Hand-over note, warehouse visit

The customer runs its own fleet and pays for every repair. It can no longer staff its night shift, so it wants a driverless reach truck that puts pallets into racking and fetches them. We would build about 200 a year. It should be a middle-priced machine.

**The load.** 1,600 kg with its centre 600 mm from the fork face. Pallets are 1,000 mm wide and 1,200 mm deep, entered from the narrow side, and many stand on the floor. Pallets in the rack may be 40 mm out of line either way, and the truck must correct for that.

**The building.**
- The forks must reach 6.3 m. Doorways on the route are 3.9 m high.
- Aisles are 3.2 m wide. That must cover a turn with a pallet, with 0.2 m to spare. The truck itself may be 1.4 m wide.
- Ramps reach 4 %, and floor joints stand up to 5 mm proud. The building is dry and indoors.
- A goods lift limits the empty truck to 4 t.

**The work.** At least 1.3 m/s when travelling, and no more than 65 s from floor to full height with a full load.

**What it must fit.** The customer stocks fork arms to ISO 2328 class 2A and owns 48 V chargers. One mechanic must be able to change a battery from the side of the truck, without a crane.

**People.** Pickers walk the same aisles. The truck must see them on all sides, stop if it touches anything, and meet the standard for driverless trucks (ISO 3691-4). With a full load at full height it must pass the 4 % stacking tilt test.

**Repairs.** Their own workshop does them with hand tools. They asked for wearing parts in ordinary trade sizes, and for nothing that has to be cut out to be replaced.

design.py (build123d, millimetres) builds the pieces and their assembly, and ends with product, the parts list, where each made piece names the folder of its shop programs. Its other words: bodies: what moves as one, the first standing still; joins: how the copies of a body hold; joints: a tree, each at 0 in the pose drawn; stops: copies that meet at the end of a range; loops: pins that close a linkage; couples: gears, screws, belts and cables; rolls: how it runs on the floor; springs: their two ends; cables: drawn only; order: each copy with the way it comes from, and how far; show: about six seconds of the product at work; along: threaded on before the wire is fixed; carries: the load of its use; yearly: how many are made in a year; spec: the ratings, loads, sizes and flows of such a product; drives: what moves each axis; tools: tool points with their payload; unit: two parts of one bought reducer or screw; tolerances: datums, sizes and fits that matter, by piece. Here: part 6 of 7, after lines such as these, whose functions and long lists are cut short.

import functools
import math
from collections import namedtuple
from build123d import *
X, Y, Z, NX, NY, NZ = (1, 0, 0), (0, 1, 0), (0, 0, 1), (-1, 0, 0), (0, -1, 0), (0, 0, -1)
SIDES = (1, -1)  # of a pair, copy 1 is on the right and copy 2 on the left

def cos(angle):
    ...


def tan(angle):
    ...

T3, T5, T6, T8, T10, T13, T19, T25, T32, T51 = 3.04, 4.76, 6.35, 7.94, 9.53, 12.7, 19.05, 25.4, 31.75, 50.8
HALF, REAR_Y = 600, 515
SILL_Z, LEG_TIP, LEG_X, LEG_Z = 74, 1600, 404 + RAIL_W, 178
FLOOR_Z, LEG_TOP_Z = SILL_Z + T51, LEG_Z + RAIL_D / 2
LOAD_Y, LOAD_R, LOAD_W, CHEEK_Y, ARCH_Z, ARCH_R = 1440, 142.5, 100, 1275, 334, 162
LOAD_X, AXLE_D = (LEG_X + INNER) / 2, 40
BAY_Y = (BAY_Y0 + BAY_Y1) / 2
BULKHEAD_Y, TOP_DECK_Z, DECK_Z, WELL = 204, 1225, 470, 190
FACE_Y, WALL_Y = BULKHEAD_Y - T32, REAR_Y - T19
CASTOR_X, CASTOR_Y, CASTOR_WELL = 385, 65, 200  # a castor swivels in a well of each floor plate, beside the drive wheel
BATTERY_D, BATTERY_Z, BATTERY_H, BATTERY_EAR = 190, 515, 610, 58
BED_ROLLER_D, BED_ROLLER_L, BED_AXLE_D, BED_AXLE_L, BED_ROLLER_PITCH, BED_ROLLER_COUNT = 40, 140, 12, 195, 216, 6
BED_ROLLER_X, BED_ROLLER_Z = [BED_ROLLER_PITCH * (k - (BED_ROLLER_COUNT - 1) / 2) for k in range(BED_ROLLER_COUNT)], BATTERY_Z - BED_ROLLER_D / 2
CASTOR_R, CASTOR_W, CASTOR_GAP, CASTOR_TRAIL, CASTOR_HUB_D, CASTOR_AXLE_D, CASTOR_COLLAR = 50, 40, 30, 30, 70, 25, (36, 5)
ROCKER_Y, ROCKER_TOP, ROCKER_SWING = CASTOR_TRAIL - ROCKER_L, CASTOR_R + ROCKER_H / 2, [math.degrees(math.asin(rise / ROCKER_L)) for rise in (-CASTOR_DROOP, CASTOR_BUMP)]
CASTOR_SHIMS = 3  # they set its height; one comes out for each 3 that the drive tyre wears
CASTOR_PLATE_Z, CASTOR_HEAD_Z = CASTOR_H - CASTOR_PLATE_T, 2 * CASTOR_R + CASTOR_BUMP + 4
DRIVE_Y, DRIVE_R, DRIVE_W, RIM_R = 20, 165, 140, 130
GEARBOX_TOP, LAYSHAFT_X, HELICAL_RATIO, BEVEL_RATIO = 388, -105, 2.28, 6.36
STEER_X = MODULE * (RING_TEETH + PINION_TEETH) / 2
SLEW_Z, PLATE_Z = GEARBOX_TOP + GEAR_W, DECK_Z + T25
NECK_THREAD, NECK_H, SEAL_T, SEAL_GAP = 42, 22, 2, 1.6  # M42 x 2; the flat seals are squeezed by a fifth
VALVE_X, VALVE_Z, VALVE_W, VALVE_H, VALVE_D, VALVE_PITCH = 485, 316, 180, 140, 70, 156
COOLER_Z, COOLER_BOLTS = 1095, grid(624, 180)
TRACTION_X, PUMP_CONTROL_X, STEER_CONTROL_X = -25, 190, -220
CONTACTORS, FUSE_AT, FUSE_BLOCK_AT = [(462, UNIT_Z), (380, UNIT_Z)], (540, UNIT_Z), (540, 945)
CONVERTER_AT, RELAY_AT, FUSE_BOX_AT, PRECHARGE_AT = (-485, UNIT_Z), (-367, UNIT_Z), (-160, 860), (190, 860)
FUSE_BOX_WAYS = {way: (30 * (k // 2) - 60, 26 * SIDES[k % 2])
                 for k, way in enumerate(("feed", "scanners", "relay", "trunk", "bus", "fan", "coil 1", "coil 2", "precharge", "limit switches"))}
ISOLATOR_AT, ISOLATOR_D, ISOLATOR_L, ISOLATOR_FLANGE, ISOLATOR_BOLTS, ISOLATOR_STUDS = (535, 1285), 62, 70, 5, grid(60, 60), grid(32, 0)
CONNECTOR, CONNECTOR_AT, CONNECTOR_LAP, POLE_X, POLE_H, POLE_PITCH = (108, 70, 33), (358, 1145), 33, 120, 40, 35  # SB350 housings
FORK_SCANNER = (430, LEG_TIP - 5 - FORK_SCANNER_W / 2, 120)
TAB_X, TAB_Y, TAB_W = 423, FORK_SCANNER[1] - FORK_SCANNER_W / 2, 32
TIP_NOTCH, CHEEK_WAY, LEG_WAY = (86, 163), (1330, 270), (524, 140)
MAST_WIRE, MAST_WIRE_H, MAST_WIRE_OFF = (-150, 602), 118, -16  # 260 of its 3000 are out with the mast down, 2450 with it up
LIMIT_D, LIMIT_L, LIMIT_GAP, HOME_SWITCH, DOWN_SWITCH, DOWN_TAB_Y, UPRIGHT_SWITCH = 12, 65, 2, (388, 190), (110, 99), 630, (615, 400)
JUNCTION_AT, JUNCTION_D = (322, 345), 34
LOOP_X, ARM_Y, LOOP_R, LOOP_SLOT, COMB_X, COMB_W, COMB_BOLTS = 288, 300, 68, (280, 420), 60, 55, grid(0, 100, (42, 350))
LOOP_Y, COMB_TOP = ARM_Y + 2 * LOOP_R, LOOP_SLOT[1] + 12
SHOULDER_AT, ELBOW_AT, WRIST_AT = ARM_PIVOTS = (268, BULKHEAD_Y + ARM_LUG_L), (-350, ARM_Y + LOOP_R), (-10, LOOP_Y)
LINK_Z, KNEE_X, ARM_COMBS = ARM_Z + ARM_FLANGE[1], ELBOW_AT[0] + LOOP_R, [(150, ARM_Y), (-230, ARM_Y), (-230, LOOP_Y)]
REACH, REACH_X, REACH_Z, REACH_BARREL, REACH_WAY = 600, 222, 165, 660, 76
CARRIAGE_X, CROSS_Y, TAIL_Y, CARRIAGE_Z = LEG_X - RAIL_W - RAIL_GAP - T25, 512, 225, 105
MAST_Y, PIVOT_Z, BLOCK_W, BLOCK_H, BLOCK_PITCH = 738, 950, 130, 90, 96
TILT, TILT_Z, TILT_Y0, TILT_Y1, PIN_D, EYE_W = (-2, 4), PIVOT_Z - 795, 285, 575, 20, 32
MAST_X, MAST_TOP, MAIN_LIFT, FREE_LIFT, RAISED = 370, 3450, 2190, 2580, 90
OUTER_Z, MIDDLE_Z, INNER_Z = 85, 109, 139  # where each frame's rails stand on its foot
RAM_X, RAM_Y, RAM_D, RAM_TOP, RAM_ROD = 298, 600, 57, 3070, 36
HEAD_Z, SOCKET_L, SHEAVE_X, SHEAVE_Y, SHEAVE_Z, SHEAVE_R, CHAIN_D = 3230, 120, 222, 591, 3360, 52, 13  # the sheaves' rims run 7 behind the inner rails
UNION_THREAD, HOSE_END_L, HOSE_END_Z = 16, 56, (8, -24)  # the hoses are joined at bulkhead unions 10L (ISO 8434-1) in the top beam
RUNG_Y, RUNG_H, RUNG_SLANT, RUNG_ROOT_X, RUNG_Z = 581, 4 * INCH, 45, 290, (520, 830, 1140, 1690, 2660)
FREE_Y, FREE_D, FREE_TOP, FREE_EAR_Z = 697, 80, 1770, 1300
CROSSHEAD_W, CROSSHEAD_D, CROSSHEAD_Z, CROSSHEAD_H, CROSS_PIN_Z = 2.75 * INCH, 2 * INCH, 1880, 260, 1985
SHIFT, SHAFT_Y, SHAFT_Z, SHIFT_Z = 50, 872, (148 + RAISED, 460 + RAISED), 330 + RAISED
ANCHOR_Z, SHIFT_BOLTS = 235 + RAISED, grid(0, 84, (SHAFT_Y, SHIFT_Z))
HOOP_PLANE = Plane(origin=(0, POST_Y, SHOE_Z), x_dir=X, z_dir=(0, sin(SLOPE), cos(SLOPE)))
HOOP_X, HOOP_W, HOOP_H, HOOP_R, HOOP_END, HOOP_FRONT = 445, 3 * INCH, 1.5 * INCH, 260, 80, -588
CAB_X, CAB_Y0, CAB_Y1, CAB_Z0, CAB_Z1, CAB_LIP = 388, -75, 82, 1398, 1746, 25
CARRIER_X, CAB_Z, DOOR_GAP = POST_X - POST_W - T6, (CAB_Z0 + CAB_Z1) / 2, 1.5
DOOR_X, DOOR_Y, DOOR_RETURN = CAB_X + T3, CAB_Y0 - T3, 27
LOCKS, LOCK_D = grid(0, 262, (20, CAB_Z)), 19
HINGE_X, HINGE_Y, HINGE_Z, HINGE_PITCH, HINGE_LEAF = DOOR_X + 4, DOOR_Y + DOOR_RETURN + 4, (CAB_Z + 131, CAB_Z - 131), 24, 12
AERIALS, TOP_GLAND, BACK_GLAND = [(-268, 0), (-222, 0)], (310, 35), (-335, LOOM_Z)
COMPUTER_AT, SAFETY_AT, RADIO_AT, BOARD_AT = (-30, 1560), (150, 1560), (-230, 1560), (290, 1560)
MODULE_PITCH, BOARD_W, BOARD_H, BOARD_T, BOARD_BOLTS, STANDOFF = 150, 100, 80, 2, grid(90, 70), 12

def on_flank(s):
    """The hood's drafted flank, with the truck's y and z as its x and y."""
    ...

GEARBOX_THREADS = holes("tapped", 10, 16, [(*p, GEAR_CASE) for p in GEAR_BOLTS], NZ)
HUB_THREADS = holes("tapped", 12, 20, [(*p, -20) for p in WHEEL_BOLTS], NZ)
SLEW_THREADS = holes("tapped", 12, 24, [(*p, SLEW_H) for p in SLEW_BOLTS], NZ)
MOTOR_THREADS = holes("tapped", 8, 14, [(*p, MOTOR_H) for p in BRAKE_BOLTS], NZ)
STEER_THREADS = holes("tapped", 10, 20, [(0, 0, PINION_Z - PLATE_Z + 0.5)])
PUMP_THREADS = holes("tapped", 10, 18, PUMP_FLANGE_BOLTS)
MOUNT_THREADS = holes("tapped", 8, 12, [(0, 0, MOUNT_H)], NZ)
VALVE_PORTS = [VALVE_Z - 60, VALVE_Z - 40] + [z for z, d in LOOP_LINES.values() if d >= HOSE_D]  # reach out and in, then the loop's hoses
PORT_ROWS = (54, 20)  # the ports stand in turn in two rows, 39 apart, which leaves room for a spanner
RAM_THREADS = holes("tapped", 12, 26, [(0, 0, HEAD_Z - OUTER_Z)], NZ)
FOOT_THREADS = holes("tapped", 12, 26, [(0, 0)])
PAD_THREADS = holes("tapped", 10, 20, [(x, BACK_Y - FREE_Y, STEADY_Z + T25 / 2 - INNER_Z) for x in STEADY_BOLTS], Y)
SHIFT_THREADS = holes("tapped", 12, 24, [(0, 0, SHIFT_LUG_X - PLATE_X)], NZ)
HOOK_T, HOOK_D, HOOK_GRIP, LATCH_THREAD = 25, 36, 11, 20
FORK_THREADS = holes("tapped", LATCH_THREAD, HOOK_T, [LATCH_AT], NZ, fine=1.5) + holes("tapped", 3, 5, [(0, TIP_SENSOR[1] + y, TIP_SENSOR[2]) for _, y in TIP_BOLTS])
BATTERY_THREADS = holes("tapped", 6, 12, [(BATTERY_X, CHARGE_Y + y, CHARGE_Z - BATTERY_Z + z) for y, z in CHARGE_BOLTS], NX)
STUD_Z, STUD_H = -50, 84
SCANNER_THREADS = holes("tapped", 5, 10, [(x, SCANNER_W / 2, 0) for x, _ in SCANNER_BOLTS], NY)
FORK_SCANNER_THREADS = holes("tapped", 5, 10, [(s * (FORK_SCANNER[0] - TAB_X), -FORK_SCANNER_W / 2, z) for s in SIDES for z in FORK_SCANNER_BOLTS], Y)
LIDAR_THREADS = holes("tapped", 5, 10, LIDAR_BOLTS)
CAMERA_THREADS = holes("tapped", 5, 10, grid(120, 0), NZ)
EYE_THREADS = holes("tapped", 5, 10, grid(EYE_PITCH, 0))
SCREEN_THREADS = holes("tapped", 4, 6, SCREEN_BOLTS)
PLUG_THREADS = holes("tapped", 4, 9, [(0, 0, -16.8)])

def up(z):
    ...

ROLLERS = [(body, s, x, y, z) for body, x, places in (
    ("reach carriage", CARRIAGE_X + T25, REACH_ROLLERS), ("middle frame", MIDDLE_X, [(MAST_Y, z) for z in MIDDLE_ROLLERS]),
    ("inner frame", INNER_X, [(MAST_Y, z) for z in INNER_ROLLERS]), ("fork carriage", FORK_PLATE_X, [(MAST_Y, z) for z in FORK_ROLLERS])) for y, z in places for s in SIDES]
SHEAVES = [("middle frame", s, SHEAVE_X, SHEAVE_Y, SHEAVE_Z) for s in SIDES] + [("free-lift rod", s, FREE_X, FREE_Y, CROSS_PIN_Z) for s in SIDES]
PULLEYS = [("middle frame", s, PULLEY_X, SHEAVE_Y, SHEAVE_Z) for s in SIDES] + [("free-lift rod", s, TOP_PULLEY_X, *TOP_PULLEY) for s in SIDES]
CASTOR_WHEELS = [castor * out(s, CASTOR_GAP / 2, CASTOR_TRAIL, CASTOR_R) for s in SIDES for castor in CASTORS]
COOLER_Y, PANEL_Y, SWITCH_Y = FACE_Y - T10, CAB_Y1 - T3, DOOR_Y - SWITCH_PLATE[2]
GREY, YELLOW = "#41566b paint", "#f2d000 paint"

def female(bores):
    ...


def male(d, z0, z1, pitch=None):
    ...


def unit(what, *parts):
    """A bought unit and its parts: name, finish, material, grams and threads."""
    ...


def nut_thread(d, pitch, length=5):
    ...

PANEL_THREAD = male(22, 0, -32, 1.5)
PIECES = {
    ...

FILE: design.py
    **unit("bulkhead union 10L, M16 x 1.5, 315 bar", ("Hose union", "zinc steel", "steel", 70, male(UNION_THREAD, 0, HOSE_END_Z[1] - 10, 1.5), male(UNION_THREAD, 6, HOSE_END_Z[0] + 10, 1.5))),
    **unit("bulkhead nut M16 x 1.5", ("Union nut", "zinc steel", "steel", 10, nut_thread(UNION_THREAD, 1.5, 6))),
    **unit("crimped swivel fitting 10L, M16 x 1.5", ("Hose end", "zinc steel", "steel", 65, nut_thread(UNION_THREAD, 1.5, 10))),
    **unit("drive wheel 330 x 140, polyurethane on iron", ("Drive tyre", "#a85a24 plastic", "polyurethane", 5500), ("Drive rim", "black paint", "cast iron", 17000)),
    **unit("helical-bevel wheel gearbox 14.5:1", ("Gearbox case", "black paint", "cast iron", 28000, female(GEARBOX_THREADS)), ("Gearbox input", "steel", "steel", 850),
           ("Gearbox layshaft", "steel", "steel", 3400), ("Gearbox hub", "steel", "steel", 7300, female(HUB_THREADS))),
    **unit("sealed four-point slewing bearing 130 x 290 x 52", ("Slewing bearing inner", "steel", "bearing steel", 9200), ("Slewing bearing outer", "steel", "bearing steel", 9000, female(SLEW_THREADS))),
    **unit("AC traction motor 48 V 6.5 kW, 49 N m at 1260 rpm, with 64-pulse encoder", ("Traction stator", "aluminium", "steel", 38000, female(MOTOR_THREADS)), ("Traction rotor", "steel", "steel", 17000)),
    **unit("spring-applied disc brake 24 V 50 W, 80 N m", ("Brake", "zinc steel", "steel", 8000)),
    **unit("geared steering motor 48 V 600 W, 46:1, with absolute multiturn encoder", ("Steering motor", "aluminium", "steel", 9500), ("Steering shaft", "steel", "steel", 1100, female(STEER_THREADS))),
    **unit("inductive sensor M12 x 1, 4 mm range, 24 V", ("Steering sensor", "chrome", "brass", 40, male(12, 0, -70, 1))),
    **unit("bonded mount 40 x 30, M8 stud and M8 socket", ("Rubber mount", "black rubber", "rubber", 80, male(8, 0, -10), female(MOUNT_THREADS))),
    **unit("AC pump motor 48 V 8.6 kW with encoder", ("Pump motor", "black paint", "steel", 42000, female(PUMP_THREADS))),
    **unit("gear pump 12 cm3, 250 bar, SAE A flange", ("Gear pump", "aluminium", "aluminium", 4000)),
    **unit("tank-top return filter 30 l/min, M42 x 2, with drop tube", ("Return filter", "aluminium", "aluminium", 780, male(NECK_THREAD, 0, -NECK_H, 2))),
    **unit("filler breather M42 x 2", ("Filler cap", "red plastic", "PA6", 80, male(NECK_THREAD, 0, -NECK_H, 2))),
    **unit("spin-weld tank neck M42 x 2", ("Tank neck", "black plastic", "HDPE", 35, nut_thread(NECK_THREAD, 2, NECK_H))),
    **unit("flat seal 42 x 56 x 2", ("Neck seal", "black rubber", "rubber NBR", 3)),
    **unit("barbed hose tail 25, M42 x 2", ("Suction stub", "zinc steel", "steel", 390, male(NECK_THREAD, 0, -NECK_H, 2))),
    **unit("end of the suction hose SAE 100R4, 25 x 35", ("Suction cuff", "black rubber", "rubber NBR", 30)),
    **unit("worm-drive hose clip DIN 3017, 25-40 x 12", ("Hose clip", "stainless steel", "stainless steel", 25)),
    **unit("self-adhesive foam pad 165 x 38 x 12", ("Tank pad", "black rubber", "foam", 10)),
    **unit("self-adhesive soft foam pad 40 x 10 x 3, 35 kPa", ("Door buffer", "black rubber", "foam", 0.2)),
    **unit("four-spool solenoid valve 24 V with relief at 180 bar, port relief at 70 bar for reaching out, lowering regulator and lift pressure sensor, CAN, separate coil supply", ("Valve block", "zinc steel", "steel", 14000)),
    **unit("hydraulic cylinder 50/30 x 600, double-acting, cushioned, with transfer pipe, spherical eyes 20", ("Reach barrel", "black paint", "steel", 6400), ("Reach rod", "chrome", "steel", 4200)),
    **unit("hydraulic cylinder 63/30 x 94, double-acting, with holding valve and position sensor", ("Tilt barrel", "black paint", "steel", 3800), ("Tilt rod", "chrome", "steel", 1900)),
    **unit("hydraulic lift cylinder 45/36 x 2190 with burst valve", ("Lift barrel", GREY, "steel", 25000, female(FOOT_THREADS)), ("Lift rod", "chrome", "steel", 19500, female(RAM_THREADS))),
    **unit("hydraulic free-lift cylinder 70/50 x 1290 with burst valve", ("Free-lift barrel", GREY, "steel", 25500, female(FOOT_THREADS + PAD_THREADS)),
           ("Free-lift rod", "chrome", "steel", 22000, male(20, CROSSHEAD_Z - INNER_Z, CROSSHEAD_Z - INNER_Z + 28))),
    **unit("hydraulic cylinder 50/25 x 100, double-acting, with position sensor", ("Shift barrel", "black paint", "steel", 2100), ("Shift rod", "chrome", "steel", 1000, female(SHIFT_THREADS))),
    **unit("forged fork arm ISO 2328 class 2A, 1150 x 100 x 45, with tip pocket and groove", ("Fork", "black paint", "alloy steel 42CrMo4", 54000, female(FORK_THREADS))),
    **unit("sprung fork latch, pin 16, M20 x 1.5", ("Fork latch", "zinc steel", "steel", 230, male(LATCH_THREAD, 0, -22, 1.5))),
    **unit("flat photoelectric fork tip sensor 24 V", ("Tip sensor", "black plastic", "PC", 10)),
    **unit("LiFePO4 traction battery 48 V 300 Ah with BMS protection, thermistors and charging socket", ("Battery", GREY, "steel", 240000, female(BATTERY_THREADS)),
           ("Charging socket", "black plastic", "PA6", 500)),
    **unit("AC motor controller 48 V 450 A with its own fuse, CAN", ("Motor controller", "black plastic", "aluminium", 3800)),
    **unit("steering controller 48 V 50 A, CAN", ("Steering controller", "black plastic", "aluminium", 1400)),
    **unit("main contactor 48 V 600 A with mirror contact, coil 24 V", ("Contactor", "black plastic", "PA6", 1200)),
    **unit("fuse holder with 425 A fuse, 80 V", ("Fuse holder", "black plastic", "PA6", 250)),
    **unit("two-way fuse block with 40 A and 15 A fuses, 80 V", ("Fuse block", "black plastic", "PA6", 150)),
    **unit("fuse and terminal box 24 V, nine blade fuses of 1 to 7.5 A, with through terminals for the safety channels", ("Fuse box", "black plastic", "PA6", 420)),
    **unit("precharge module 48 V: relay with 24 V coil, resistor 10 ohm 50 W and 5 A fuse", ("Precharge module", "aluminium", "aluminium", 300)),
    **unit("passive four-way sensor junction box, two channels a way, IP67", ("Junction box", "yellow plastic", "PA6", 150)),
    **unit("inductive safety switch M12 x 1, 4 mm range, 24 V, two OSSD outputs", ("Limit switch", "chrome", "brass", 40, male(LIMIT_D, 0, LIMIT_L, 1))),
    **unit("panel nut M12 x 1", ("Switch nut", "chrome", "brass", 5, nut_thread(LIMIT_D, 1))),
    **unit("two-channel safety relay 24 V, force-guided contacts 8 A", ("Safety relay", "yellow plastic", "PC", 300)),
    **unit("lockable battery isolator switch 48 V 600 A", ("Isolator", "black plastic", "PA6", 550), ("Isolator handle", "red plastic", "PA6", 50)),
    **unit("two-pole battery connector pair SB350, contacts for 120 mm2, 450 A", ("Battery connector", "blue plastic", "PC", 300), ("Battery plug", "blue plastic", "PC", 300)),
    **unit("isolated DC converter 48 V to 24 V 500 W with remote on/off input", ("Converter", "aluminium", "aluminium", 1300)),
    **unit("fan 120 x 25, 24 V 5 W", ("Fan", "black plastic", "PBT", 160)),
    **unit("draw-wire encoder 3 m, 24 V, CAN", ("Draw-wire sensor", "aluminium", "aluminium", 450)),
    **unit("draw-wire encoder 3 m with bus distributor, 24 V, CAN", ("Lift encoder", "aluminium", "aluminium", 700)),
    **unit("obstacle laser scanner 270 degrees, 24 V 4 W", ("Corner scanner", "#1482c0 plastic", "aluminium", 250, female(SCANNER_THREADS))),
    **unit("obstacle laser scanner 50 x 50 x 70 with switched fields and two outputs, 24 V 4 W", ("Fork scanner", "black plastic", "aluminium", 130, female(FORK_SCANNER_THREADS))),
    **unit("safety contact edge 44 x 28, formed to the bumper", ("Front safety edge", "#3b3b39 plastic", "rubber EPDM", 1600)),
    **unit("safety contact edge 44 x 28 x 742", ("Side safety edge", "#3b3b39 plastic", "rubber EPDM", 500)),
    **unit("safety contact edge 28 x 28 x 345", ("Wheel safety edge", "#3b3b39 plastic", "rubber EPDM", 160)),
    **unit("navigation lidar 360 degrees, 24 V 10 W", ("Lidar", "#4c5561 paint", "aluminium", 750, female(LIDAR_THREADS)), ("Lidar window", "#1678b4 plastic", "PC", 50)),
    **unit("3D obstacle camera 24 V 6 W", ("Camera", "black plastic", "aluminium", 500, female(CAMERA_THREADS))),
    **unit("photoelectric pallet sensor 24 V", ("Pallet sensor", "black plastic", "zinc", 60, female(EYE_THREADS))),
    **unit("two-tier LED beacon 24 V 3 W", ("Beacon", "#f09010 plastic", "PC", 90, male(16, 0, -16)), ("Beacon top", "#d81830 plastic", "PC", 40)),
    **unit("amber LED flasher 80 mm, 24 V 3 W", ("Mast lamp base", "black plastic", "ABS", 90, male(8, 0, -12)), ("Mast lamp", "#f07814 plastic", "PC", 60)),
    **unit("amber LED lamp 66 mm, 24 V 2 W", ("Side lamp", "#f0a000 plastic", "PC", 80, PANEL_THREAD)),
    **unit("service socket plate, USB and joystick", ("Service socket", "#a09c98 plastic", "ABS", 70, PANEL_THREAD)),
    **unit("panel buzzer 22 mm, 24 V", ("Buzzer", "black plastic", "ABS", 25, PANEL_THREAD)),
    **unit("emergency stop collar 60 mm", ("Stop collar", "yellow plastic", "ABS", 5)),
    **unit("emergency stop button 22 mm, two NC contacts", ("Stop button", "#e84030 plastic", "PA6", 50, PANEL_THREAD)),
    **unit("selector switch 22 mm, 24 V", ("Selector", "black plastic", "PA6", 35, PANEL_THREAD)),
    **unit("lit push button 22 mm, 24 V", ("Start button", "white plastic", "PC", 30, PANEL_THREAD)),
    **unit("key switch 22 mm, 24 V", ("Key switch", "chrome", "zinc", 60, PANEL_THREAD), ("Spare switch key", "chrome", "steel", 8)),
    **unit("WLAN rod aerial", ("Aerial", "black plastic", "ABS", 35, male(22, 0, -14, 1.5))),
    **unit("rubber grommet 20 x 30", ("Grommet", "black rubber", "rubber", 6)),
    **unit("rubber grommet 20 x 30 for a 12.7 wall", ("Deck grommet", "black rubber", "rubber", 9)),
    **unit("split rubber grommet 8 x 16", ("Beam grommet", "black rubber", "rubber", 3)),
    **unit("cable gland M22 x 1.5", ("Gland", "black plastic", "PA6", 12, male(22, 0, -14, 1.5))),
    **unit("panel nut M22 x 1.5", ("Panel nut", "black plastic", "PA6", 2, nut_thread(22, 1.5))),
    **unit("panel nut M19 x 1", ("Lock nut", "zinc steel", "steel", 8, nut_thread(LOCK_D, 1))),
    **unit("fanless navigation computer 24 V 30 W", ("Computer", "aluminium", "aluminium", 1500)),
    **unit("safety controller 24 V 6 W", ("Safety controller", "yellow plastic", "PC", 450)),
    **unit("WLAN client and network switch 24 V 6 W", ("Radio", "dark grey paint", "aluminium", 400)),
    **unit("10 inch touch panel 24 V 7 W", ("Touch panel", "#2e2b2c plastic", "ABS", 900, female(SCREEN_THREADS)), ("Touch glass", "#8a8490 plastic", "glass", 100)),
    **unit("offset butt hinge 42 mm", ("Hinge frame leaf", "chrome", "zinc", 35), ("Hinge door leaf", "chrome", "zinc", 25)),
    **unit("snap-in flush pull 106 x 39", ("Door pull", "#b4bac0 plastic", "ABS", 15)),
    **unit("quarter-turn cam lock 19 mm with key", ("Lock barrel", "chrome", "zinc", 25, male(LOCK_D, 0, -14, 1)),
           ("Lock plug", "blackened steel", "steel", 20, female(PLUG_THREADS)), ("Lock cam", "zinc steel", "steel", 15), ("Spare key", "blackened steel", "steel", 8)),
}


# ---------------------------------------------------------------- bodies and joins


def copies(text):
    """Names of copies: "Rail" is Rail-1, "Rail 2" Rail-2, "Rail 1:4" the first four and "Rail 1:7:2" the odd ones."""
    names = []
    for item in text.split(", "):
        name, _, numbers = item.rpartition(" ")
        if item.startswith("@") or not numbers[0].isdigit():
            names.append(item if item.startswith("@") else item + "-1")
            continue
        span = [int(n) for n in numbers.split(":")]
        names += [f"{name}-{k}" for k in range(span[0], span[:2][-1] + 1, *span[2:])]
    return names


def join(how, first, others):
    return [[*copies(first), other, how] for other in copies(others)]


HANDS = ((1, "Right"), (2, "Left"))

BODIES = {name: copies(text) for name, text in {
    "chassis": "Bulkhead",
    "swivel": "Gearbox case, Ring gear, Slewing bearing inner, Ring gear screw 1:6",
    "drive wheel": "Drive tyre, Drive rim, Wheel screw 1:5, Gearbox hub",
    "layshaft": "Gearbox layshaft",
    "traction rotor": "Traction rotor, Gearbox input",
    "steering pinion": "Steering shaft, Steering pinion, End washer 7, End bolt 7",
    **{f"load wheel {k}": f"Load hub {k}, Load tyre {k}, Wheel bearing outer {k}:4:2" for k in (1, 2)},
    **{f"castor swivel {k}": f"Castor head {k}, Castor spring {k}" for k in (1, 2)},
    **{f"castor rocker {k}": f"Castor rocker {k}" for k in (1, 2)},
    **{f"castor wheel {k}": f"Castor hub {k}, Castor tyre {k}" for k in range(1, len(CASTOR_WHEELS) + 1)},
    "reach carriage": "Carriage side 1:2, Cross plate, Tail tie, Tail lug 1:2, Roller stub 1:4, Roller hub 1:4, Reach rod, Reach lug 1:2, Tilt pin 1:4:3, End washer 5:9:4, End bolt 5:9:4, "
                      "Pivot block 1:2, Pivot screw 1:4, Bush 1:2, Grease nipple 1:2, Comb bracket, Hose comb 3:4, Comb washer 5:8, Comb screw 5:8, Tail rib 1:2, Thrust pad 1:4, "
                      "Arm lug 3, Arm pin 3, Arm screw 3, Junction box, Junction screw 1:2, Limit switch 3, Switch nut 3",
    "hose arm": "Hose arm, Arm bush 1, Arm lug 2, Arm pin 2, Arm screw 2, Comb frame 1:2, Hose comb 5:8, Comb washer 9:16, Comb screw 9:16",
    "hose forearm": "Hose forearm, Arm bush 2:3, Comb frame 3, Hose comb 9:10, Comb washer 17:20, Comb screw 17:20",
    "tilt barrel": "Tilt barrel",
    "tilt rod": "Tilt rod",
    "outer mast": "Right outer rail, Left outer rail, Outer foot, Foot lug 1:2, Tilt pin 2, End washer 6, End bolt 6, Trunnion 1:2, Lower tie, Tie ear 1:2, Tie tube, Tube cap 1:2, "
                  "Head plate 1:2, Top bar, Top beam, Beam gusset 1:4, Right saddle, Left saddle, Clamp tab 1:2, Cylinder collar 1:2, Collar screw 1:4, Hose guard, Guard bolt 1:2, Mast tab, "
                  "Mast lamp base 1:2, Mast lamp 1:2, Lift barrel 1:2, Cylinder screw 1:2, Chain anchor 1:2, Anchor nut 1:2, Counter nut 1:2, Lift encoder, Sensor screw 3:4, "
                  "Hose union 1:3, Union nut 1:3, Hose end 1:6, Beam grommet, Mast screw 1:4, Head pad 1:2, Switch tab, Tilt flag, Limit switch 2, Switch nut 2",
    "middle frame": "Middle rail 1:2, Middle foot, Ram head 1:2, Rod socket 1:2, Head gusset 1:2, Sheave cheek 1:2, Middle tie, Lift rod 1:2, Rod screw 1:2, Sheave pin 1:2, Pulley sleeve 1:2, "
                    "Pulley spacer 1:2, Sheave spacer 1:2, Sheave bearing inner 1:2, End washer 1:2, End bolt 1:2, Roller stub 5:8, Roller hub 5:8, Thrust pad 5:8, Head pad 3:6, Middle rung 1:5, Rung arm 1:10",
    "inner frame": "Inner rail 1:2, Inner foot, Inner head, Inner tie, Cylinder steady, Steady screw 1:2, Stop screw 1:2, Free-lift barrel, Cylinder screw 3, "
                   "Chain anchor 3:6, Anchor nut 3:6, Counter nut 3:6, Draw-wire sensor 2, Sensor screw 5:6, Roller stub 9:12, Roller hub 9:12, Thrust pad 9:12, Inner rung 1:2, Chain lug 1:2",
    "free-lift rod": "Free-lift rod, Crosshead, Cross pin, Pulley plate 1:2, Pulley axle, Pulley bolt, Pulley nut, Sheave spacer 3:4, Sheave bearing inner 3:4, End washer 3:4, End bolt 3:4, "
                     "Hose keeper 1:4, Keeper bolt 1:4, Keeper nut 1:4",
    "fork carriage": "Roller plate 1:2, Anchor plate, Carriage tie, Bush 3:6, Grease nipple 3:6, Shift barrel, Shift screw 1:2, Chain anchor 7:8, Anchor nut 7:8, Counter nut 7:8, "
                     "Roller stub 13:16, Roller hub 13:16, Thrust pad 13:16",
    "shifter": "Shift shaft 1:2, Shift lug 1:2, Shaft cap 1:4, Shaft bolt 1:4, Shift rod, Rod screw 3, Fork bar 1:2, Fork lip 1:4, End bar 1:2, End bar screw 1:4, Fork 1:2, Fork latch 1:2, Backrest frame, Backrest rail, "
               "Backrest slat 1:4, Backrest rib 1:2, Backrest bolt 1:4, Pallet sensor bracket 1:2, Bracket bolt 1:4, Heel sensor bracket, Pallet sensor 1:3, Pallet sensor screw 1:6, "
               "Tip sensor 1:2, Tip sensor screw 1:4",
    "isolator handle": "Isolator handle",
    **{f"battery roller {k}": f"Battery roller {k}" for k in range(1, BED_ROLLER_COUNT + 1)},
    **{f"roller {k}": f"Roller {k}" for k in range(1, len(ROLLERS) + 1)},
    **{f"sheave {k}": f"Sheave {k}, Sheave bearing outer {k}" for k in range(1, len(SHEAVES) + 1)},
    **{f"hose pulley {k}": f"Hose pulley {k}" for k in range(1, len(PULLEYS) + 1)},
    "switch door": "Switch door, Hinge door leaf 1:4:2, Door leaf screw 1:8:2, Door pull 1, Switch plate, Selector 1:2, Start button, Key switch, Spare switch key, "
                   "Panel nut 11:14, Lock barrel 1:2, Lock nut 1:2",
    "screen door": "Screen door, Door rebate, Hinge door leaf 2:4:2, Door leaf screw 2:8:2, Door pull 2, Touch panel, Touch glass, Panel screw 1:4",
    **{f"lock {k}": f"Lock plug {k}, Spare key {k}, Lock cam {k}, Cam screw {k}" for k in (1, 2)},
}.items()}

# Steel is MAG-welded: fillets, and plug welds behind roller stubs and trunnions. The tank's fittings are spin-welded.
JOINS = [
    *join("weld", "Bulkhead", "Side plate 1:2, Floor plate 1:2, Drive deck 1:2, Battery floor, Top deck, Right leg channel, Left leg channel, Leg web 1:2, Arm lug 1"),
    *join("weld", "Counterweight", "Bulkhead, Floor plate 2"),
    *join("weld", "Nose weight", "Counterweight, Floor plate 2"),
    *join("weld", "Floor plate", "Anchor lug 1:2, Castor bracket 1"),
    *join("weld", "Floor plate 2", "Castor bracket 2"),
    *join("weld", "Battery floor", "Battery bed 1:2, Battery guide 1:2, Rear wall, Side plate 1:2"),
    *join("weld", "Rear wall", "Side plate 1:2, Top deck, Post, Cable post"),
    *join("weld", "Top deck", "Post, Cable post"),
    *join("weld", "Drive deck", "Pump stand, Fan bracket"),
    *join("weld", "Bumper rail", "Sill 1:2, Skirt 1:2"),
    *join("weld", "Wheel guard", "Skirt 1:2"),
    *join("glue", "Bumper rail", "Front safety edge, Side safety edge 1:2"),
    *join("glue", "Hood", "Badge plate, Lower trim"),
    *join("weld", "Post", "Hoop shoe 1, Hoop gusset 1, Cabinet carrier 1, Thread boss 1"),
    *join("weld", "Cable post", "Hoop shoe 2, Hoop gusset 2, Cabinet carrier 2, Thread boss 2"),
    *join("weld", "Cabinet plate", "Cabinet carrier 1:2"),
    *join("weld", "Hoop", "Hoop deck 1:2, Thread boss 3:6"),
    *join("weld", "Hoop deck", "Pedestal, Beacon post"),
    *join("weld", "Pedestal", "Lidar seat"),
    *join("weld", "Sensor yoke", "Camera visor"),
    *join("weld", "Cabinet", "Cabinet side 1:2"),
    *join("press", "Cabinet", "Standoff 1:4"),  # self-clinching: the sheet flows into a groove under their heads
    *join("weld", "Screen door", "Door rebate"),
    *join("snap", "Door pull 1", "Switch door"),
    *join("snap", "Door pull 2", "Screen door"),
    *[pair for axle in range(1, BED_ROLLER_COUNT + 1) for pair in join("rests", f"Battery roller axle {axle}", "Battery bed 1:2")],
    *join("rests", "Oil tank", "Drive deck 2"),
    *join("glue", "Touch glass", "Touch panel"),
    *join("weld", "Oil tank", "Tank neck 1:3"),
    *join("press", "Suction stub", "Suction cuff"),
    *join("clamp", "Suction cuff", "Hose clip 1:2"),
    *join("weld", "Drive guard", "Guard spacer 1:2"),
    *join("glue", "Tank pad", "Tank strap"),
    *join("glue", "Cabinet", "Door buffer 1:4"),
    *join("weld", "Cross plate", "Carriage side 1:2, Comb bracket, Reach lug 1:2, Arm lug 3"),
    *join("weld", "Hose arm", "Arm lug 2, Comb frame 1:2"),
    *join("weld", "Hose forearm", "Comb frame 3"),
    *join("press", "Hose arm", "Arm bush 1"),
    *join("press", "Hose forearm", "Arm bush 2:3"),
    *join("press", "Drive plate", "Slewing dowel 1"),
    *join("press", "Slewing bearing outer", "Slewing dowel 2"),
    *join("weld", "Fork bar 2", "Heel sensor bracket"),
    *join("weld", "Tail tie", "Carriage side 1:2, Tail lug 1:2"),
    *join("weld", "Outer foot", "Right outer rail, Left outer rail, Foot lug 1:2, Switch tab"),
    *join("weld", "Right outer rail", "Mast tab"),
    *join("weld", "Tie tube", "Tie ear 1:2, Tube cap 1:2"),
    *join("weld", "Left outer rail", "Tilt flag"),
    *[pair for k in range(1, len(RUNG_Z) + 1) for pair in join("weld", f"Middle rung {k}", f"Rung arm {k}, Rung arm {k + len(RUNG_Z)}")],
    *join("weld", "Top beam", "Head plate 1:2, Top bar, Beam gusset 1:4"),
    *join("weld", "Top bar", "Head plate 1:2"),
    *join("weld", "Inner head", "Inner tie"),
    *join("weld", "Crosshead", "Pulley plate 1:2"),
    *join("weld", "Backrest frame", "Backrest rail, Backrest slat 1:4, Backrest rib 1:2"),
    *join("weld", "Backrest rail", "Backrest slat 1:4"),
]
for k, hand in HANDS:
    JOINS += [
        *join("weld", f"Floor plate {k}", f"{hand} leg channel, Sill {k}, Skirt {k}, Leg web {k}"),
        *join("weld", f"Leg web {k}", f"Leg top {k}"),
        *join("weld", f"{hand} leg channel", f"Leg top {k}, Wheel cheek {k}"),
        *join("weld", f"Wheel arch {k}", f"Wheel cheek {k}:4:2"),
        *join("weld", f"Side plate {k}", f"Sill {k}, Leg top {k}, Wheel cheek {k + 2}, Hood flange {k}"),
        *join("glue", f"Side plate {k}", f"Wheel safety edge {k}"),
        *join("weld", f"Hoop shoe {k}", f"Hoop gusset {k}, Cabinet carrier {k}"),
        *join("press", f"Load hub {k}", f"Load tyre {k}, Wheel bearing outer {k}:4:2"),
        *join("weld", f"Carriage side {k}", f"Roller stub {k}:4:2"),
        *join("weld", f"Tail rib {k}", "Tail tie, Tail lug 1:2, Carriage side 1:2"),
        *join("press", f"Pivot block {k}", f"Bush {3 - k}"),
        *join("weld", f"{hand} outer rail", f"Trunnion {k}, Lower tie, Tie ear {k}, Head plate {k}, {hand} saddle, Clamp tab {k}"),
        *join("weld", f"Middle rail {k}", f"Middle foot, Ram head {k}, Head gusset {k}, Roller stub {k + 4}:8:2, Rung arm {5 * k - 4}:{5 * k}"),
        *join("weld", f"Ram head {k}", f"Rod socket {k}, Head gusset {k}, Sheave cheek {k}, Middle tie"),
        *join("weld", "Middle tie", f"Sheave cheek {k}, Rod socket {k}"),
        *join("weld", f"Inner rail {k}", f"Inner foot, Inner head, Cylinder steady, Inner rung 1:2, Roller stub {k + 8}:12:2"),
        *join("weld", f"Chain lug {k}", f"Inner rail {k}, Inner rung 1"),
        *join("weld", f"Roller plate {k}", f"Anchor plate, Carriage tie, Roller stub {k + 12}:16:2"),
        *join("press", f"Roller plate {k}", f"Bush {k + 2}:6:2"),
        *join("weld", f"Fork bar {k}", f"Fork lip {2 * k - 1}:{2 * k}, Shift lug 1:2"),
    ]
JOINS += [[f"Roller stub-{k}", f"Roller hub-{k}", "press"] for k in range(1, len(ROLLERS) + 1)]
JOINS += [[f"Sheave-{k}", f"Sheave bearing outer-{k}", "press"] for k in range(1, len(SHEAVES) + 1)]


def joint(name, kind, on, moves, point, axis, span=None, **more):
    return {"name": name, "type": kind, "on": on, "moves": moves, "at": point, "axis": axis, **({"range": span} if span else {}), **more}


def idlers(name, places):
    return [joint(f"{name} {k}", "hinge", body, f"{name} {k}", (s * x, y, z), X) for k, (body, s, x, y, z) in enumerate(places, 1)]


UNLOCKED = {"lock 1": 90, "lock 2": 90}
JOINTS = [
    joint("steering", "hinge", "chassis", "swivel", (0, DRIVE_Y, SLEW_Z), Z, (-90, 90)),
    joint("traction", "hinge", "swivel", "drive wheel", (0, DRIVE_Y, DRIVE_R), NX),
    joint("layshaft", "hinge", "swivel", "layshaft", (LAYSHAFT_X, DRIVE_Y, GEARBOX_TOP), Z),
    joint("traction rotor", "hinge", "swivel", "traction rotor", (0, DRIVE_Y, GEARBOX_TOP), Z),  # on the steering axis: it runs in the fixed motor and in the gearbox
    joint("steering pinion", "hinge", "chassis", "steering pinion", (STEER_X, DRIVE_Y, PLATE_Z), Z),
    *[joint(f"load wheel {k}", "hinge", "chassis", f"load wheel {k}", (s * LOAD_X, LOAD_Y, LOAD_R), NX) for k, s in enumerate(SIDES, 1)],
    *[joint(f"castor swivel {k}", "hinge", "chassis", f"castor swivel {k}", (s * CASTOR_X, CASTOR_Y, CASTOR_PLATE_Z), Z) for k, s in enumerate(SIDES, 1)],
    *[joint(f"castor rocker {k}", "hinge", f"castor swivel {k}", f"castor rocker {k}", (s * CASTOR_X, CASTOR_Y + ROCKER_Y, CASTOR_R), X, ROCKER_SWING) for k, s in enumerate(SIDES, 1)],
    *[joint(f"castor wheel {k}", "hinge", f"castor rocker {2 - k % 2}", f"castor wheel {k}", tuple((wheel * up(CASTOR_W / 2)).position), NX) for k, wheel in enumerate(CASTOR_WHEELS, 1)],
    joint("reach", "slide", "chassis", "reach carriage", (REACH_X, CROSS_Y, REACH_Z), Y, (0, REACH)),
    joint("hose arm", "hinge", "chassis", "hose arm", (*SHOULDER_AT, LINK_Z), Z),
    joint("hose forearm", "hinge", "hose arm", "hose forearm", (*ELBOW_AT, LINK_Z), Z),
    joint("tilt", "hinge", "reach carriage", "outer mast", (0, MAST_Y, PIVOT_Z), X, TILT),
    joint("tilt barrel", "hinge", "reach carriage", "tilt barrel", (0, TILT_Y0, TILT_Z), X),
    joint("tilt rod", "slide", "tilt barrel", "tilt rod", (0, TILT_Y1, TILT_Z), Y),
    joint("main lift", "slide", "outer mast", "middle frame", (0, MAST_Y, MIDDLE_Z), Z, (0, MAIN_LIFT)),
    joint("inner lift", "slide", "middle frame", "inner frame", (0, MAST_Y, INNER_Z), Z),
    joint("free lift", "slide", "inner frame", "fork carriage", (0, MAST_Y, ANCHOR_Z), Z, (-RAISED, FREE_LIFT - RAISED)),
    joint("free-lift rod", "slide", "inner frame", "free-lift rod", (0, FREE_Y, FREE_TOP), Z),
    joint("side shift", "slide", "fork carriage", "shifter", (0, SHAFT_Y, SHIFT_Z), X, (-SHIFT, SHIFT), after={"free lift": LEG_TOP_Z}),  # only above the legs
    *idlers("roller", ROLLERS), *idlers("sheave", SHEAVES), *idlers("hose pulley", PULLEYS),  # rails, chains and hoses turn them
    *[joint(f"battery roller {k}", "hinge", "chassis", f"battery roller {k}", (x, BAY_Y, BED_ROLLER_Z), Y) for k, x in enumerate(BED_ROLLER_X, 1)],
    joint("isolator", "hinge", "chassis", "isolator handle", (ISOLATOR_AT[0], REAR_Y, ISOLATOR_AT[1]), Y, (0, 90), holds_by=copies("Isolator handle, Isolator")),  # by its own detent
    joint("switch door", "hinge", "chassis", "switch door", (HINGE_X, HINGE_Y, CAB_Z), Z, (0, 152), after=UNLOCKED, holds_by="hand"),
    joint("screen door", "hinge", "chassis", "screen door", (-HINGE_X, HINGE_Y, CAB_Z), NZ, (0, 152), after={**UNLOCKED, "switch door": 90}, holds_by="hand"),
    *[joint(f"lock {k}", "hinge", "switch door", f"lock {k}", (x, DOOR_Y, z), (0, s, 0), (0, 90), holds_by=[f"Lock plug-{k}", f"Lock barrel-{k}"])  # by its tumblers
      for k, s, (x, z) in zip((1, 2), SIDES, LOCKS)],
]


# ---------------------------------------------------------------- order of assembly


def put(text, way=None, travel=None):
    """One step; several ways in a list are a path."""
    how = {"path": way} if isinstance(way, list) else {"from": way, "travel": travel or 300} if way else {}
    return [{"put": copies(text), **how}]


def each(text, way, travel=None):
    """A step for each item, all from the same side."""
    return [step for item in text.split(", ") for step in put(item, way, travel)]


def group(name, *steps):
    return [{"group": name, "steps": sum(steps, [])}]


def both(steps):
    """The same steps on the right and on the left: they get the copy's number, the hand, and the ways out and in."""
    return steps(1, "Right", X, NX) + steps(2, "Left", NX, X)


def rollers(first):
    return both(lambda k, hand, away, toward: [step for n in (first + k, first + k + 2) for step in put(f"Roller hub {n}, Roller {n}", away) + put(f"Thrust pad {n}", away)])


def sheave(k, way):
    return group(f"sheave {k}", put(f"Sheave {k}"), put(f"Sheave bearing inner {k}, Sheave bearing outer {k}", way))


def anchors(first, last, travel):
    """Each goes in with its counter nut run up the stud."""
    steps = [group(f"anchor {k}", put(f"Chain anchor {k}"), put(f"Counter nut {k}", NZ)) + put(f"@anchor {k}", Z, travel) for k in range(first, last + 1)]
    return sum(steps, []) + put(f"Anchor nut {first}:{last}", NZ, 80)


def combs(k):
    return each(f"Hose comb {2 * k - 1}:{2 * k}, Comb washer {4 * k - 3}:{4 * k}, Comb screw {4 * k - 3}:{4 * k}", X, 100)


def from_below(s):
    """To the mast's foot, up behind the cross plate and through its window."""
    return [(s * 75, 0, 0), (0, 0, 150), (s * 30, -88, 0), (0, 0, -500)]


ORDER = sum([
    # the chassis is welded and painted
    put("Bulkhead"), put("Floor plate 1:2", NZ), put("Castor bracket 1:2", Z), each("Counterweight, Nose weight, Anchor lug 1:2", NY, 500), put("Arm lug 1", Y),
    both(lambda k, hand, away, toward: put(f"{hand} leg channel", NZ) + each(f"Wheel cheek {k}, Leg web {k}, Sill {k}, Leg top {k}, Wheel arch {k}, Wheel cheek {k + 2}", away)),
    each("Battery floor, Battery guide 1:2, Battery bed 1:2, Top deck, Rear wall", Z, 1300), each("Drive deck 1:2, Pump stand, Fan bracket, Skirt 1:2, Wheel guard", NY, 500),
    put("Bumper rail", NY, 1500),
    both(lambda k, hand, away, toward: each(f"Side plate {k}, Hood flange {k}, Flank screw {k}:4:2", away)),
    each("Post, Cable post, Hoop shoe 1:2", Z, 600),
    both(lambda k, hand, away, toward: each(f"Thread boss {k}, Hoop gusset {k}, Gusset bolt {k}", away) + put(f"Cabinet carrier {k}", Z, 600)), put("Cabinet plate", NY, 400),
    put("Front safety edge, Side safety edge 1:2", NZ), put("Grommet 1:2", X), put("Deck grommet 1:2", Z), put("Isolator, Isolator handle", Y), put("Isolator screw 1:4", Y),
    # load wheels
    both(lambda k, hand, away, toward: group(
        f"load wheel {k}", put(f"Load hub {k}"), put(f"Load tyre {k}", away), put(f"Wheel bearing inner {k}, Wheel bearing outer {k}", toward), put(f"Mid spacer {k}", away),
        put(f"Wheel bearing inner {k + 2}, Wheel bearing outer {k + 2}", away), put(f"End spacer {k}", toward), put(f"End spacer {k + 2}", away))
        + put(f"@load wheel {k}", NZ) + put(f"Load axle {k}", toward) + put(f"Axle screw {k}", away) + put(f"Wheel safety edge {k}", away)),
    # castors
    both(lambda k, hand, away, toward: group(
        f"castor {k}", put(f"Castor plate {k}, Castor head {k}, Castor rocker {k}, Castor spring {k}, Castor hub {k}:4:2, Castor tyre {k}:4:2"),
        *[put(f"Castor shim {k + 2 * n}", Z) for n in range(CASTOR_SHIMS)]) + each(f"@castor {k}, Castor screw {k}:8:2", NZ)),
    # drive guard, hose arm, reach cylinder, valve and drive unit
    group("drive guard", put("Drive guard"), put("Guard spacer 1:2", NY)),
    each("Draw-wire sensor 1, Sensor screw 1:2, @drive guard, Drive guard screw 1:4, Hose comb 1:2, Comb washer 1:4, Comb screw 1:4", Y, 1500), each("Limit switch 1, Switch nut 1", NY, 500),
    group("hose arm", put("Hose arm"), put("Comb frame 1:2", Z), put("Arm lug 2, Arm bush 1", NZ), combs(4), combs(3)),
    each("@hose arm, Arm pin 1", [(0, 0, 15), (0, 1500, 0)]), put("Arm screw 1", NZ),
    put("Reach barrel, Reach rod", [(0, 0, 5), (0, 1800, 0)]), put("Tilt pin 3", [(-90, 0, 0), (0, 0, 120), (0, -300, 0)]),
    each("End washer 8, End bolt 8", [(25, 0, 0), (0, 0, 120), (0, -300, 0)]), each("Valve block, Valve screw 1:2", NY, 500),
    group("drive unit", put("Gearbox case, Gearbox input, Gearbox layshaft, Gearbox hub"), put("Ring gear", Z), put("Slewing bearing inner, Slewing bearing outer", Z),
          each("Ring gear screw 1:6, Drive plate, Slewing dowel 1:2, Slewing screw 1:6, Steering sensor", Z), put("Steering motor, Steering shaft", Z), put("Steering screw 1:4", Z, 400),
          each("Steering pinion, End washer 7, End bolt 7", NZ, 450), put("Traction stator, Traction rotor", Z, 500), each("Motor screw 1:4, Brake, Brake screw 1:3", Z, 500),
          put("Drive rim, Drive tyre", X, 400), put("Wheel screw 1:5", X, 400)),
    put("@drive unit", [(0, 0, 165), (0, -40, 0), (0, 0, 100), (0, -500, 0)]), put("Drive plate screw 1:4", [(0, 0, 450), (0, -500, 0)]),
    # hydraulic supply and power electrics
    put("Rubber mount 1:4", [(0, 0, 60), (0, -500, 0)]), group("pump", put("Pump motor"), each("Gear pump, Pump flange screw 1:2", NZ)),
    put("@pump", [(0, 0, 160), (0, -500, 0)]), put("Pump screw 1:4", [(0, 0, 350), (0, -500, 0)]),
    group("tank", put("Oil tank"), each("Tank neck 1:2, Neck seal 1:2, Return filter, Filler cap", Z, 450), each("Tank neck 3, Neck seal 3, Suction stub, Suction cuff, Hose clip 1, Hose clip 2", X)),
    group("strap", put("Tank strap"), put("Tank pad", Y)),
    each("Cooling plate, Cooling plate screw 1:4, Motor controller 1:2, Steering controller, Controller screw 1:12", NY, 500),
    put("Fuse box", [(0, -20, 0), (-40, 0, 0), (0, -500, 0)]), each("Contactor 1:2, Fuse holder, Fuse block, Safety relay, Converter, Precharge module, Unit screw 1:16", NY, 500),
    put("@tank", [(0, -20, 0), (0, 0, 20), (0, -500, 0)]), each("@strap, Strap screw 1:2", NY, 500),
    each("Battery connector, Connector screw 1:2", [(0, -150, 0), (600, 0, 0)]),
    each("Fan, Fan screw 1:4", X),
    both(lambda k, hand, away, toward: group(f"scanner {k}", put(f"{hand} scanner bracket"), put(f"Corner scanner {k}", NY), put(f"Scanner screw {k}:4:2", Y))
         + each(f"@scanner {k}, Scanner foot screw {k}:4:2", [(0, 0, 55), (0, -300, 0)])),
    # reach carriage
    group("reach carriage", put("Cross plate"), put("Carriage side 1", X), put("Tail tie", NY), put("Carriage side 2", NX), each("Tail rib 2, Tail lug 1:2, Tail rib 1", NZ), put("Reach lug 1:2", Y),
          put("Comb bracket, Arm lug 3", Z), combs(2), each("Junction box, Junction screw 1:2", NY), each("Limit switch 3, Switch nut 3", NX),
          group("hose forearm", put("Hose forearm"), put("Comb frame 3", Z), put("Arm bush 2:3", NZ), combs(5)), each("@hose forearm, Arm pin 3", Z, 800), put("Arm screw 3", NZ),
          both(lambda k, hand, away, toward: put(f"Roller stub {k}:4:2", away)), rollers(0),
          put("Tilt barrel, Tilt rod", [(0, 120, 0), (0, 0, -300)]), put("Tilt pin 1", [(-85, 0, 0), (0, 130, 0), (0, 0, -300)]),
          each("End washer 5, End bolt 5", [(40, 0, 0), (0, 130, 0), (0, 0, -300)])),
    put("@reach carriage", Y, 1500), put("Tilt pin 4", [(85, 0, 0), (0, 400, 0)]), each("End washer 9, End bolt 9", [(-40, 0, 0), (0, 400, 0)]),
    put("Arm pin 2", [(0, 0, 40), (-130, 0, 0), (0, 400, 0), (0, 0, 1500)]), put("Arm screw 2", NZ),
    both(lambda k, hand, away, toward: group(f"reach stop {k}", put(f"Reach stop {k}"), put(f"Reach buffer {k}", NY)) + each(f"@reach stop {k}, Reach stop screw {k}:4:2", toward)),
    both(lambda k, hand, away, toward: group(f"fork scanner {k}", put(f"Fork scanner tab {k}"), put(f"Fork scanner {k}", Y), put(f"Scanner screw {k + 4}:8:2", NY))
         + put(f"@fork scanner {k}", Y) + put(f"Tab screw {k}:4:2", Z)),
    # the mast is built aside
    group("mast", put("Outer foot"), put("Right outer rail, Left outer rail, Foot lug 1:2, Switch tab", Z), put("Lower tie, Tilt flag", NY), put("Mast tab", X),
          both(lambda k, hand, away, toward: each(f"{hand} saddle, Clamp tab {k}", NY) + each(f"Trunnion {k}, Tie ear {k}, Head plate {k}", away)),
          put("Tie tube", X, 900) + put("Tube cap 1", X) + put("Tube cap 2", NX), each("Top beam, Beam gusset 1:4", Z), put("Top bar", X, 900),
          both(lambda k, hand, away, toward: group(f"lift cylinder {k}", put(f"Lift barrel {k}, Lift rod {k}"), put(f"Cylinder collar {k}", Z))
               + put(f"@lift cylinder {k}", [(0, 8, 0), tuple(Vector(toward) * 120), (0, 0, 60), (0, 400, 0)]) + put(f"Cylinder screw {k}", NZ) + put(f"Collar screw {k}:4:2", away)
               + put(f"Mast lamp base {k}, Mast lamp {k}", away)),
          each("Hose guard, Guard bolt 1:2, Mast screw 1:4", X), anchors(1, 2, 400), each("Lift encoder, Sensor screw 3:4, Beam grommet", Z, 150), each("Limit switch 2, Switch nut 2", NY),
          [step for k in (3, 2, 1) for step in each(f"Hose union {k}, Hose end {k}", Z, 150) + each(f"Union nut {k}, Hose end {k + 3}", NZ, 80)],
          group("middle frame", put("Middle foot"), put("Middle rail 1:2", Z), each("Ram head 1:2, Rod socket 1:2, Head gusset 1:2, Sheave cheek 1:2, Middle tie, Rung arm 1:10, Middle rung 1:5", NY),
                both(lambda k, hand, away, toward: each(f"Roller stub {k + 4}:8:2, Sheave pin {k}", away)), rollers(4),
                group("inner frame", put("Inner foot"), each("Inner rail 1:2, Inner head", Z), each("Inner tie, Cylinder steady, Inner rung 1:2, Chain lug 1:2", NY),
                      both(lambda k, hand, away, toward: put(f"Roller stub {k + 8}:12:2", away)), rollers(8),
                      put("Free-lift barrel, Free-lift rod", Y), put("Cylinder screw 3", NZ), put("Steady screw 1:2", NY), each("Draw-wire sensor 2, Sensor screw 5:6", Z, 150), anchors(3, 6, 150)),
                put("@inner frame", Z, 3500), both(lambda k, hand, away, toward: put(f"Head pad {k + 2}:6:2", away))),
          put("@middle frame", Z, 3500), put("Rod screw 1:2", Z), both(lambda k, hand, away, toward: put(f"Head pad {k}", away)),
          group("fork carriage", put("Anchor plate"), put("Roller plate 1", X), put("Carriage tie", Y), put("Roller plate 2", NX),
                both(lambda k, hand, away, toward: put(f"Roller stub {k + 12}:16:2", away) + put(f"Bush {k + 2}:6:2", away)), rollers(12),
                anchors(7, 8, 600), put("Shift barrel, Shift rod", [(-100, 0, 0), (0, 300, 0)]), put("Shift screw 1:2", NX, 200),
                put("Grease nipple 3:4", NZ), put("Grease nipple 5:6", Z)),
          put("@fork carriage", Z, 3500), both(lambda k, hand, away, toward: put(f"Stop screw {k}", toward, 150)),
          group("crosshead", put("Crosshead"), put("Pulley plate 1:2", Z),
                group("top pulleys", put("Pulley axle"), put("Hose pulley 3", X), put("Hose pulley 4", NX)), put("@top pulleys", Z), put("Pulley bolt", X), put("Pulley nut", NX), put("Cross pin", X),
                put("Hose keeper 1:2", Y), put("Hose keeper 3:4", NY), put("Keeper bolt 1:4", X), put("Keeper nut 1:4", NX),
                both(lambda k, hand, away, toward: sheave(k + 2, away) + each(f"Sheave spacer {k + 2}, @sheave {k + 2}, End washer {k + 2}, End bolt {k + 2}", away))),
          put("@crosshead", Z, 1700),
          both(lambda k, hand, away, toward: sheave(k, away)
               + [step for parts, off in ((f"Sheave spacer {k}, @sheave {k}", 93), (f"Pulley spacer {k}", 60), (f"Pulley sleeve {k}, Hose pulley {k}", 37), (f"End washer {k}, End bolt {k}", 22))
                  for step in each(parts, [tuple(Vector(toward) * off), (0, 300, 0)])]
               + group(f"pivot {k}", put(f"Pivot block {k}"), put(f"Bush {3 - k}", toward), put(f"Grease nipple {k}", Z)) + put(f"@pivot {k}", away)),
          # shifter, forks and backrest
          group("fork frame", put("Fork bar 1"), each("Fork lip 1, Fork lip 2", Z), put("Shift lug 1:2", NY), each("Fork bar 2, Fork lip 3, Fork lip 4", NZ),
                put("Heel sensor bracket", Y), put("Pallet sensor 3", NZ), put("Pallet sensor screw 5:6", Z)),
          both(lambda k, hand, away, toward: group(f"fork {k}", put(f"Fork {k}"), each(f"Tip sensor {k}, Tip sensor screw {k}:4:2", NZ))),
          put("@fork frame", Y, 900), put("Shift shaft 1:2", X, 1000), put("Rod screw 3", X, 400),
          both(lambda k, hand, away, toward: each(f"Shaft cap {k}:4:2, Shaft bolt {k}:4:2, @fork {k}, End bar {k}, End bar screw {k}:4:2", away, 500)), put("Fork latch 1:2", Z),
          group("backrest", put("Backrest frame"), each("Backrest rail, Backrest slat 1:4", Y), put("Backrest rib 1:2", NY)), put("@backrest", Y, 1400),
          both(lambda k, hand, away, toward: each(f"Backrest bolt {k}:4:2, Pallet sensor bracket {k}, Bracket bolt {k}:4:2", away) + put(f"Pallet sensor {k}", Z) + put(f"Pallet sensor screw {2 * k - 1}:{2 * k}", NZ))),
    put("@mast", [(0, 0, 20), (0, 1300, 0)]),
    both(lambda k, hand, away, toward: put(f"Pivot screw {k}:4:2", [(0, 0, 130), tuple(Vector(away) * 300)])), put("Tilt pin 2", from_below(-1)), each("End washer 6, End bolt 6", from_below(1)),
    # battery, hood, hoop and cabinet
    [step for k in range(1, BED_ROLLER_COUNT + 1) for step in put(f"Battery roller axle {k}, Battery roller {k}", [(0, 0, 100), (1300, 0, 0)])],
    group("battery", put("Battery, Charging socket"), put("Socket screw 1:4", X)), put("@battery", X, 1300), put("Battery plug", [(50, 0, 0), (0, 70, 0), (400, 0, 0)]),
    both(lambda k, hand, away, toward: each(f"Battery keeper {k}, Keeper screw {k}:4:2", away)),
    each("Hood, Badge plate, Lower trim", NY, 800), both(lambda k, hand, away, toward: each(f"Hood washer {k}:6:2, Hood screw {k}:6:2", tuple(on_flank(away[0]).z_dir * away[0]))),
    group("hoop", put("Hoop"), put("Thread boss 3:6", tuple(-HOOP_PLANE.z_dir)), put("Hoop deck 2", NZ), each("Hoop deck 1, Pedestal, Beacon post, Lidar seat", Z),
          put("Lidar, Lidar window", Z), put("Lidar screw 1:4", NZ, 60),
          put("Beacon, Beacon top", Z), group("yoke", put("Sensor yoke"), put("Camera visor", NX)), put("@yoke", NY),
          both(lambda k, hand, away, toward: put(f"Yoke screw {k}:4:2", away)), put("Camera", NX), put("Camera screw 1:2", Z)),
    group("cabinet", put("Cabinet"), put("Cabinet side 1", X), put("Cabinet side 2", NX), put("Standoff 1:4, Gland 2", Y), put("Aerial 1:2, Gland 1", Z), put("Service socket", X), put("Buzzer", NX),
          both(lambda k, hand, away, toward: each(f"Side lamp {k}, Stop collar {k}, Stop button {k}", away) + put(f"Panel nut {k}:6:2", toward, 60)), put("Panel nut 7:9", NZ, 40),
          each("Panel nut 10, Computer, Safety controller, Radio, Module screw 1:6, Lamp board, Board screw 1:4, Door buffer 1:4", NY)),
    each("@cabinet, Cabinet screw 1:4", NY, 400), put("@hoop", Z, 200),
    both(lambda k, hand, away, toward: put(f"Hoop bolt {k}:4:2", [tuple(HOOP_PLANE.z_dir * -50), tuple(Vector(away) * 200)])),
    group("screen door", put("Screen door"), put("Door rebate", Y), put("Door pull 2", NY), put("Touch panel, Touch glass", NY), put("Panel screw 1:4", Y)),
    group("switch door", put("Switch door"), each("Door pull 1, Switch plate, Selector 1:2, Start button", NY), put("Key switch, Spare switch key", NY), put("Panel nut 11:14", Y),
          put("Lock barrel 1, Lock plug 1, Spare key 1", NY), put("Lock barrel 2, Lock plug 2, Spare key 2", NY), put("Lock nut 1:2", Y)),
    put("@switch door", NY), [step for k, s in enumerate(SIDES, 1) for step in each(f"Lock cam {k}, Cam screw {k}", [(0, 20, 0), (-120, 0, -30 * s), (0, -300, 0)])],
    put("@screen door", [(-14, 0, 0), (0, -300, 0)]),
    both(lambda k, hand, away, toward: [step for n in (k, k + 2) for step in put(f"Hinge frame leaf {n}, Hinge door leaf {n}", away)] + each(f"Door leaf screw {k}:8:2, Frame leaf screw {k}:8:2", away)),
], [])


# ---------------------------------------------------------------- chains, hoses and cables


Bend = namedtuple("Bend", "at r onto")  # a corner with a radius of its own, which leads onto the named body


def run(d, finish, *route, r=None):
    """A cable through corner points, bent to the radius r; a body's name in the route says what carries the points after it."""
    corners, body = [], "chassis"
    for item in route:
        if isinstance(item, str):
            body = item
        else:
            bend = item if isinstance(item, Bend) else Bend(item, r or 3.2 * d, body)
            corners.append((body, Vector(bend.at), bend))
            body = bend.onto
    legs = [b[1] - a[1] for a, b in zip(corners, corners[1:])]
    need = [0] + [bend.r * tan(a.get_angle(b) / 2) for (_, _, bend), a, b in zip(corners[1:], legs, legs[1:])] + [0]
    share = [min(1, leg.length / (a + b + 1e-9)) for leg, a, b in zip(legs, need, need[1:])]
    through = [(*corners[0][:2], legs[0])]
    for k in range(1, len(legs)):
        (body, corner, bend), cut = corners[k], need[k] * min(share[k - 1], share[k])
        through += [(body, corner - legs[k - 1].normalized() * cut, legs[k - 1]), (bend.onto, corner + legs[k].normalized() * cut, legs[k])]
    through.append((*corners[-1][:2], legs[-1]))
    kept = through[:1] + [b for a, b in zip(through, through[1:]) if (b[1] - a[1]).length > 0.5]
    return {"d": d, "finish": finish, "through": [[body, tuple(point), tuple(way.normalized())] for body, point, way in kept]}


def link(d, finish, a, b, y, z=None):
    """A lead between two terminals that face the nose, laid at that y, and along that height if one is given."""
    return run(d, finish, a, (a[0], y, a[2]), *([(a[0], y, z), (b[0], y, z)] if z else []), (b[0], y, b[2]), b)


def stud(x, k):
    """A controller's power stud: B+, B-, U, V, W from 0."""
    return (x + (k - 2) * (130 if x == STEER_CONTROL_X else 200) / 5.5, COOLER_Y - STUD_H, COOLER_Z + STUD_Z)


def plug(x, dx=0):
    return (x + dx, COOLER_Y - STUD_H, COOLER_Z + 43)


def terminal(centre, dx, dz, depth):
    return (centre[0] + dx, FACE_Y - depth, centre[1] + dz)


def fuse_way(way, end):
    return terminal(FUSE_BLOCK_AT, 14 * way, 30 * end, 50)


def box_way(name):
    return terminal(FUSE_BOX_AT, *FUSE_BOX_WAYS[name], 50)


def relay_way(side, end):
    return terminal(RELAY_AT, 14 * side, 30 * end, 66)


def pole(k, side):
    return terminal(CONTACTORS[k], 20 * side, 0, 90)


def ahead(point, y):
    """From a terminal straight out to that y."""
    return point, (point[0], y, point[2])


def port(k):
    return (PORT_X, FACE_Y - PORT_ROWS[k % 2], VALVE_PORTS[k])


def socket(centre, dx, dz, depth=62):
    return (centre[0] + dx, PANEL_Y - depth, centre[1] + dz)


def on_board(place):
    return (BOARD_AT[0] + place[0], CAB_Y1 - STANDOFF - BOARD_T, BOARD_AT[1] + place[1])


def over(x, y, z):
    """The two corners that take a run over a sheave."""
    return (x, y - SHEAVE_R, z + SHEAVE_R), (x, y + SHEAVE_R, z + SHEAVE_R)


def in_hoop(x, along):
    """Midway between the hoop's two decks."""
    return tuple(HOOP_PLANE.from_local_coords((x, along, T13 + HOOP_H / 2)))


def to_the_hoop(dx):
    x, y = TOP_GLAND[0] + dx, TOP_GLAND[1]
    return (x, y, 1680), (x, y, 1800), (350 + dx, 110, 1830), in_hoop(330 + dx, -420), in_hoop(250 + dx, -524 - dx)


def reach_loop(y, z):
    """From the bulkhead's slot along the hose arm, round its elbow, and back along the forearm to the comb on the reach carriage."""
    knee = KNEE_X - LOOP_R * tan(22.5)
    bends = (LOOP_X, ARM_Y, "hose arm"), (knee, ARM_Y, "hose arm"), (KNEE_X - LOOP_R / cos(45), ELBOW_AT[1], "hose forearm"), (knee, LOOP_Y, "hose forearm")
    return (LOOP_X, y, z), *[Bend((*p, z), LOOP_R, onto) for *p, onto in bends], (2 * WRIST_AT[0] - COMB_X, LOOP_Y, z), "reach carriage", (COMB_X, LOOP_Y, z)


def junction_way(side, end):
    return (JUNCTION_AT[0] + 12 * side, CROSS_Y - JUNCTION_D, JUNCTION_AT[1] + 30 * end)


def to_the_corner(s):
    """From the fuse box down before the drive plate, and out to the side under the drive deck."""
    return *ahead(box_way("scanners"), 70), (-232, -150, 700), (-232, -150, UNDER_DECK_Z), (s * 300, -160, UNDER_DECK_Z)

def along_the_leg(s):
    """Through the bulkhead and the leg's box, out at the wheel cheek, and along its foot to the fork scanner."""
    (x, z), (y, top), corner = LEG_WAY, CHEEK_WAY, LEG_X - 5
    route = [(x, 0, UNDER_DECK_Z), (x, 0, z), (x, CHEEK_Y - 250, z), (LOAD_X - 20, CHEEK_Y - 5, LEG_TOP_Z - 22), (LEG_X + 26, y - 20, top), (corner, y + 12, top), (corner, TAB_Y + 15, top),
             (corner, TAB_Y + 15, FORK_SCANNER[2] + 40)]
    return [(s * x, y, z) for x, y, z in route]


RED, BLACK, SIGNAL, SAFETY, HOSE, PIPE, CHAIN = "red rubber", "black rubber", "grey rubber", "yellow rubber", "black rubber", "zinc steel", "blackened steel"
RISER_FOOT, RISER, COUPLING_Z, FERRULE_Z, PIPE_AT = (-256, 581), (-207, 562), (2800, 2900), (2480, 2540), (RAM_Y, 255)  # riser and mast cable keep outside the rungs' path
UNDER_DECK_Z = DECK_Z - T32 - 11
PORT_X, PORT_Y, VALVE_TOP, POLE_Z = VALVE_X - VALVE_W / 2 - 10, FACE_Y - PORT_ROWS[1], VALVE_Z + VALVE_H / 2, BATTERY_Z + BATTERY_H + POLE_H / 2
SLACK_Z = CAB_Z0 + 35  # the doors' leads hang in a loop this low
PLUS_Y, MINUS_Y = BAY_Y + POLE_PITCH / 2, BAY_Y - POLE_PITCH / 2
MAST_IN, MAST_OUT = [(MAST_WIRE[0] + 20 * s, MAST_WIRE[1] + MAST_WIRE_OFF, OUTER_Z + MAST_WIRE_H) for s in SIDES]
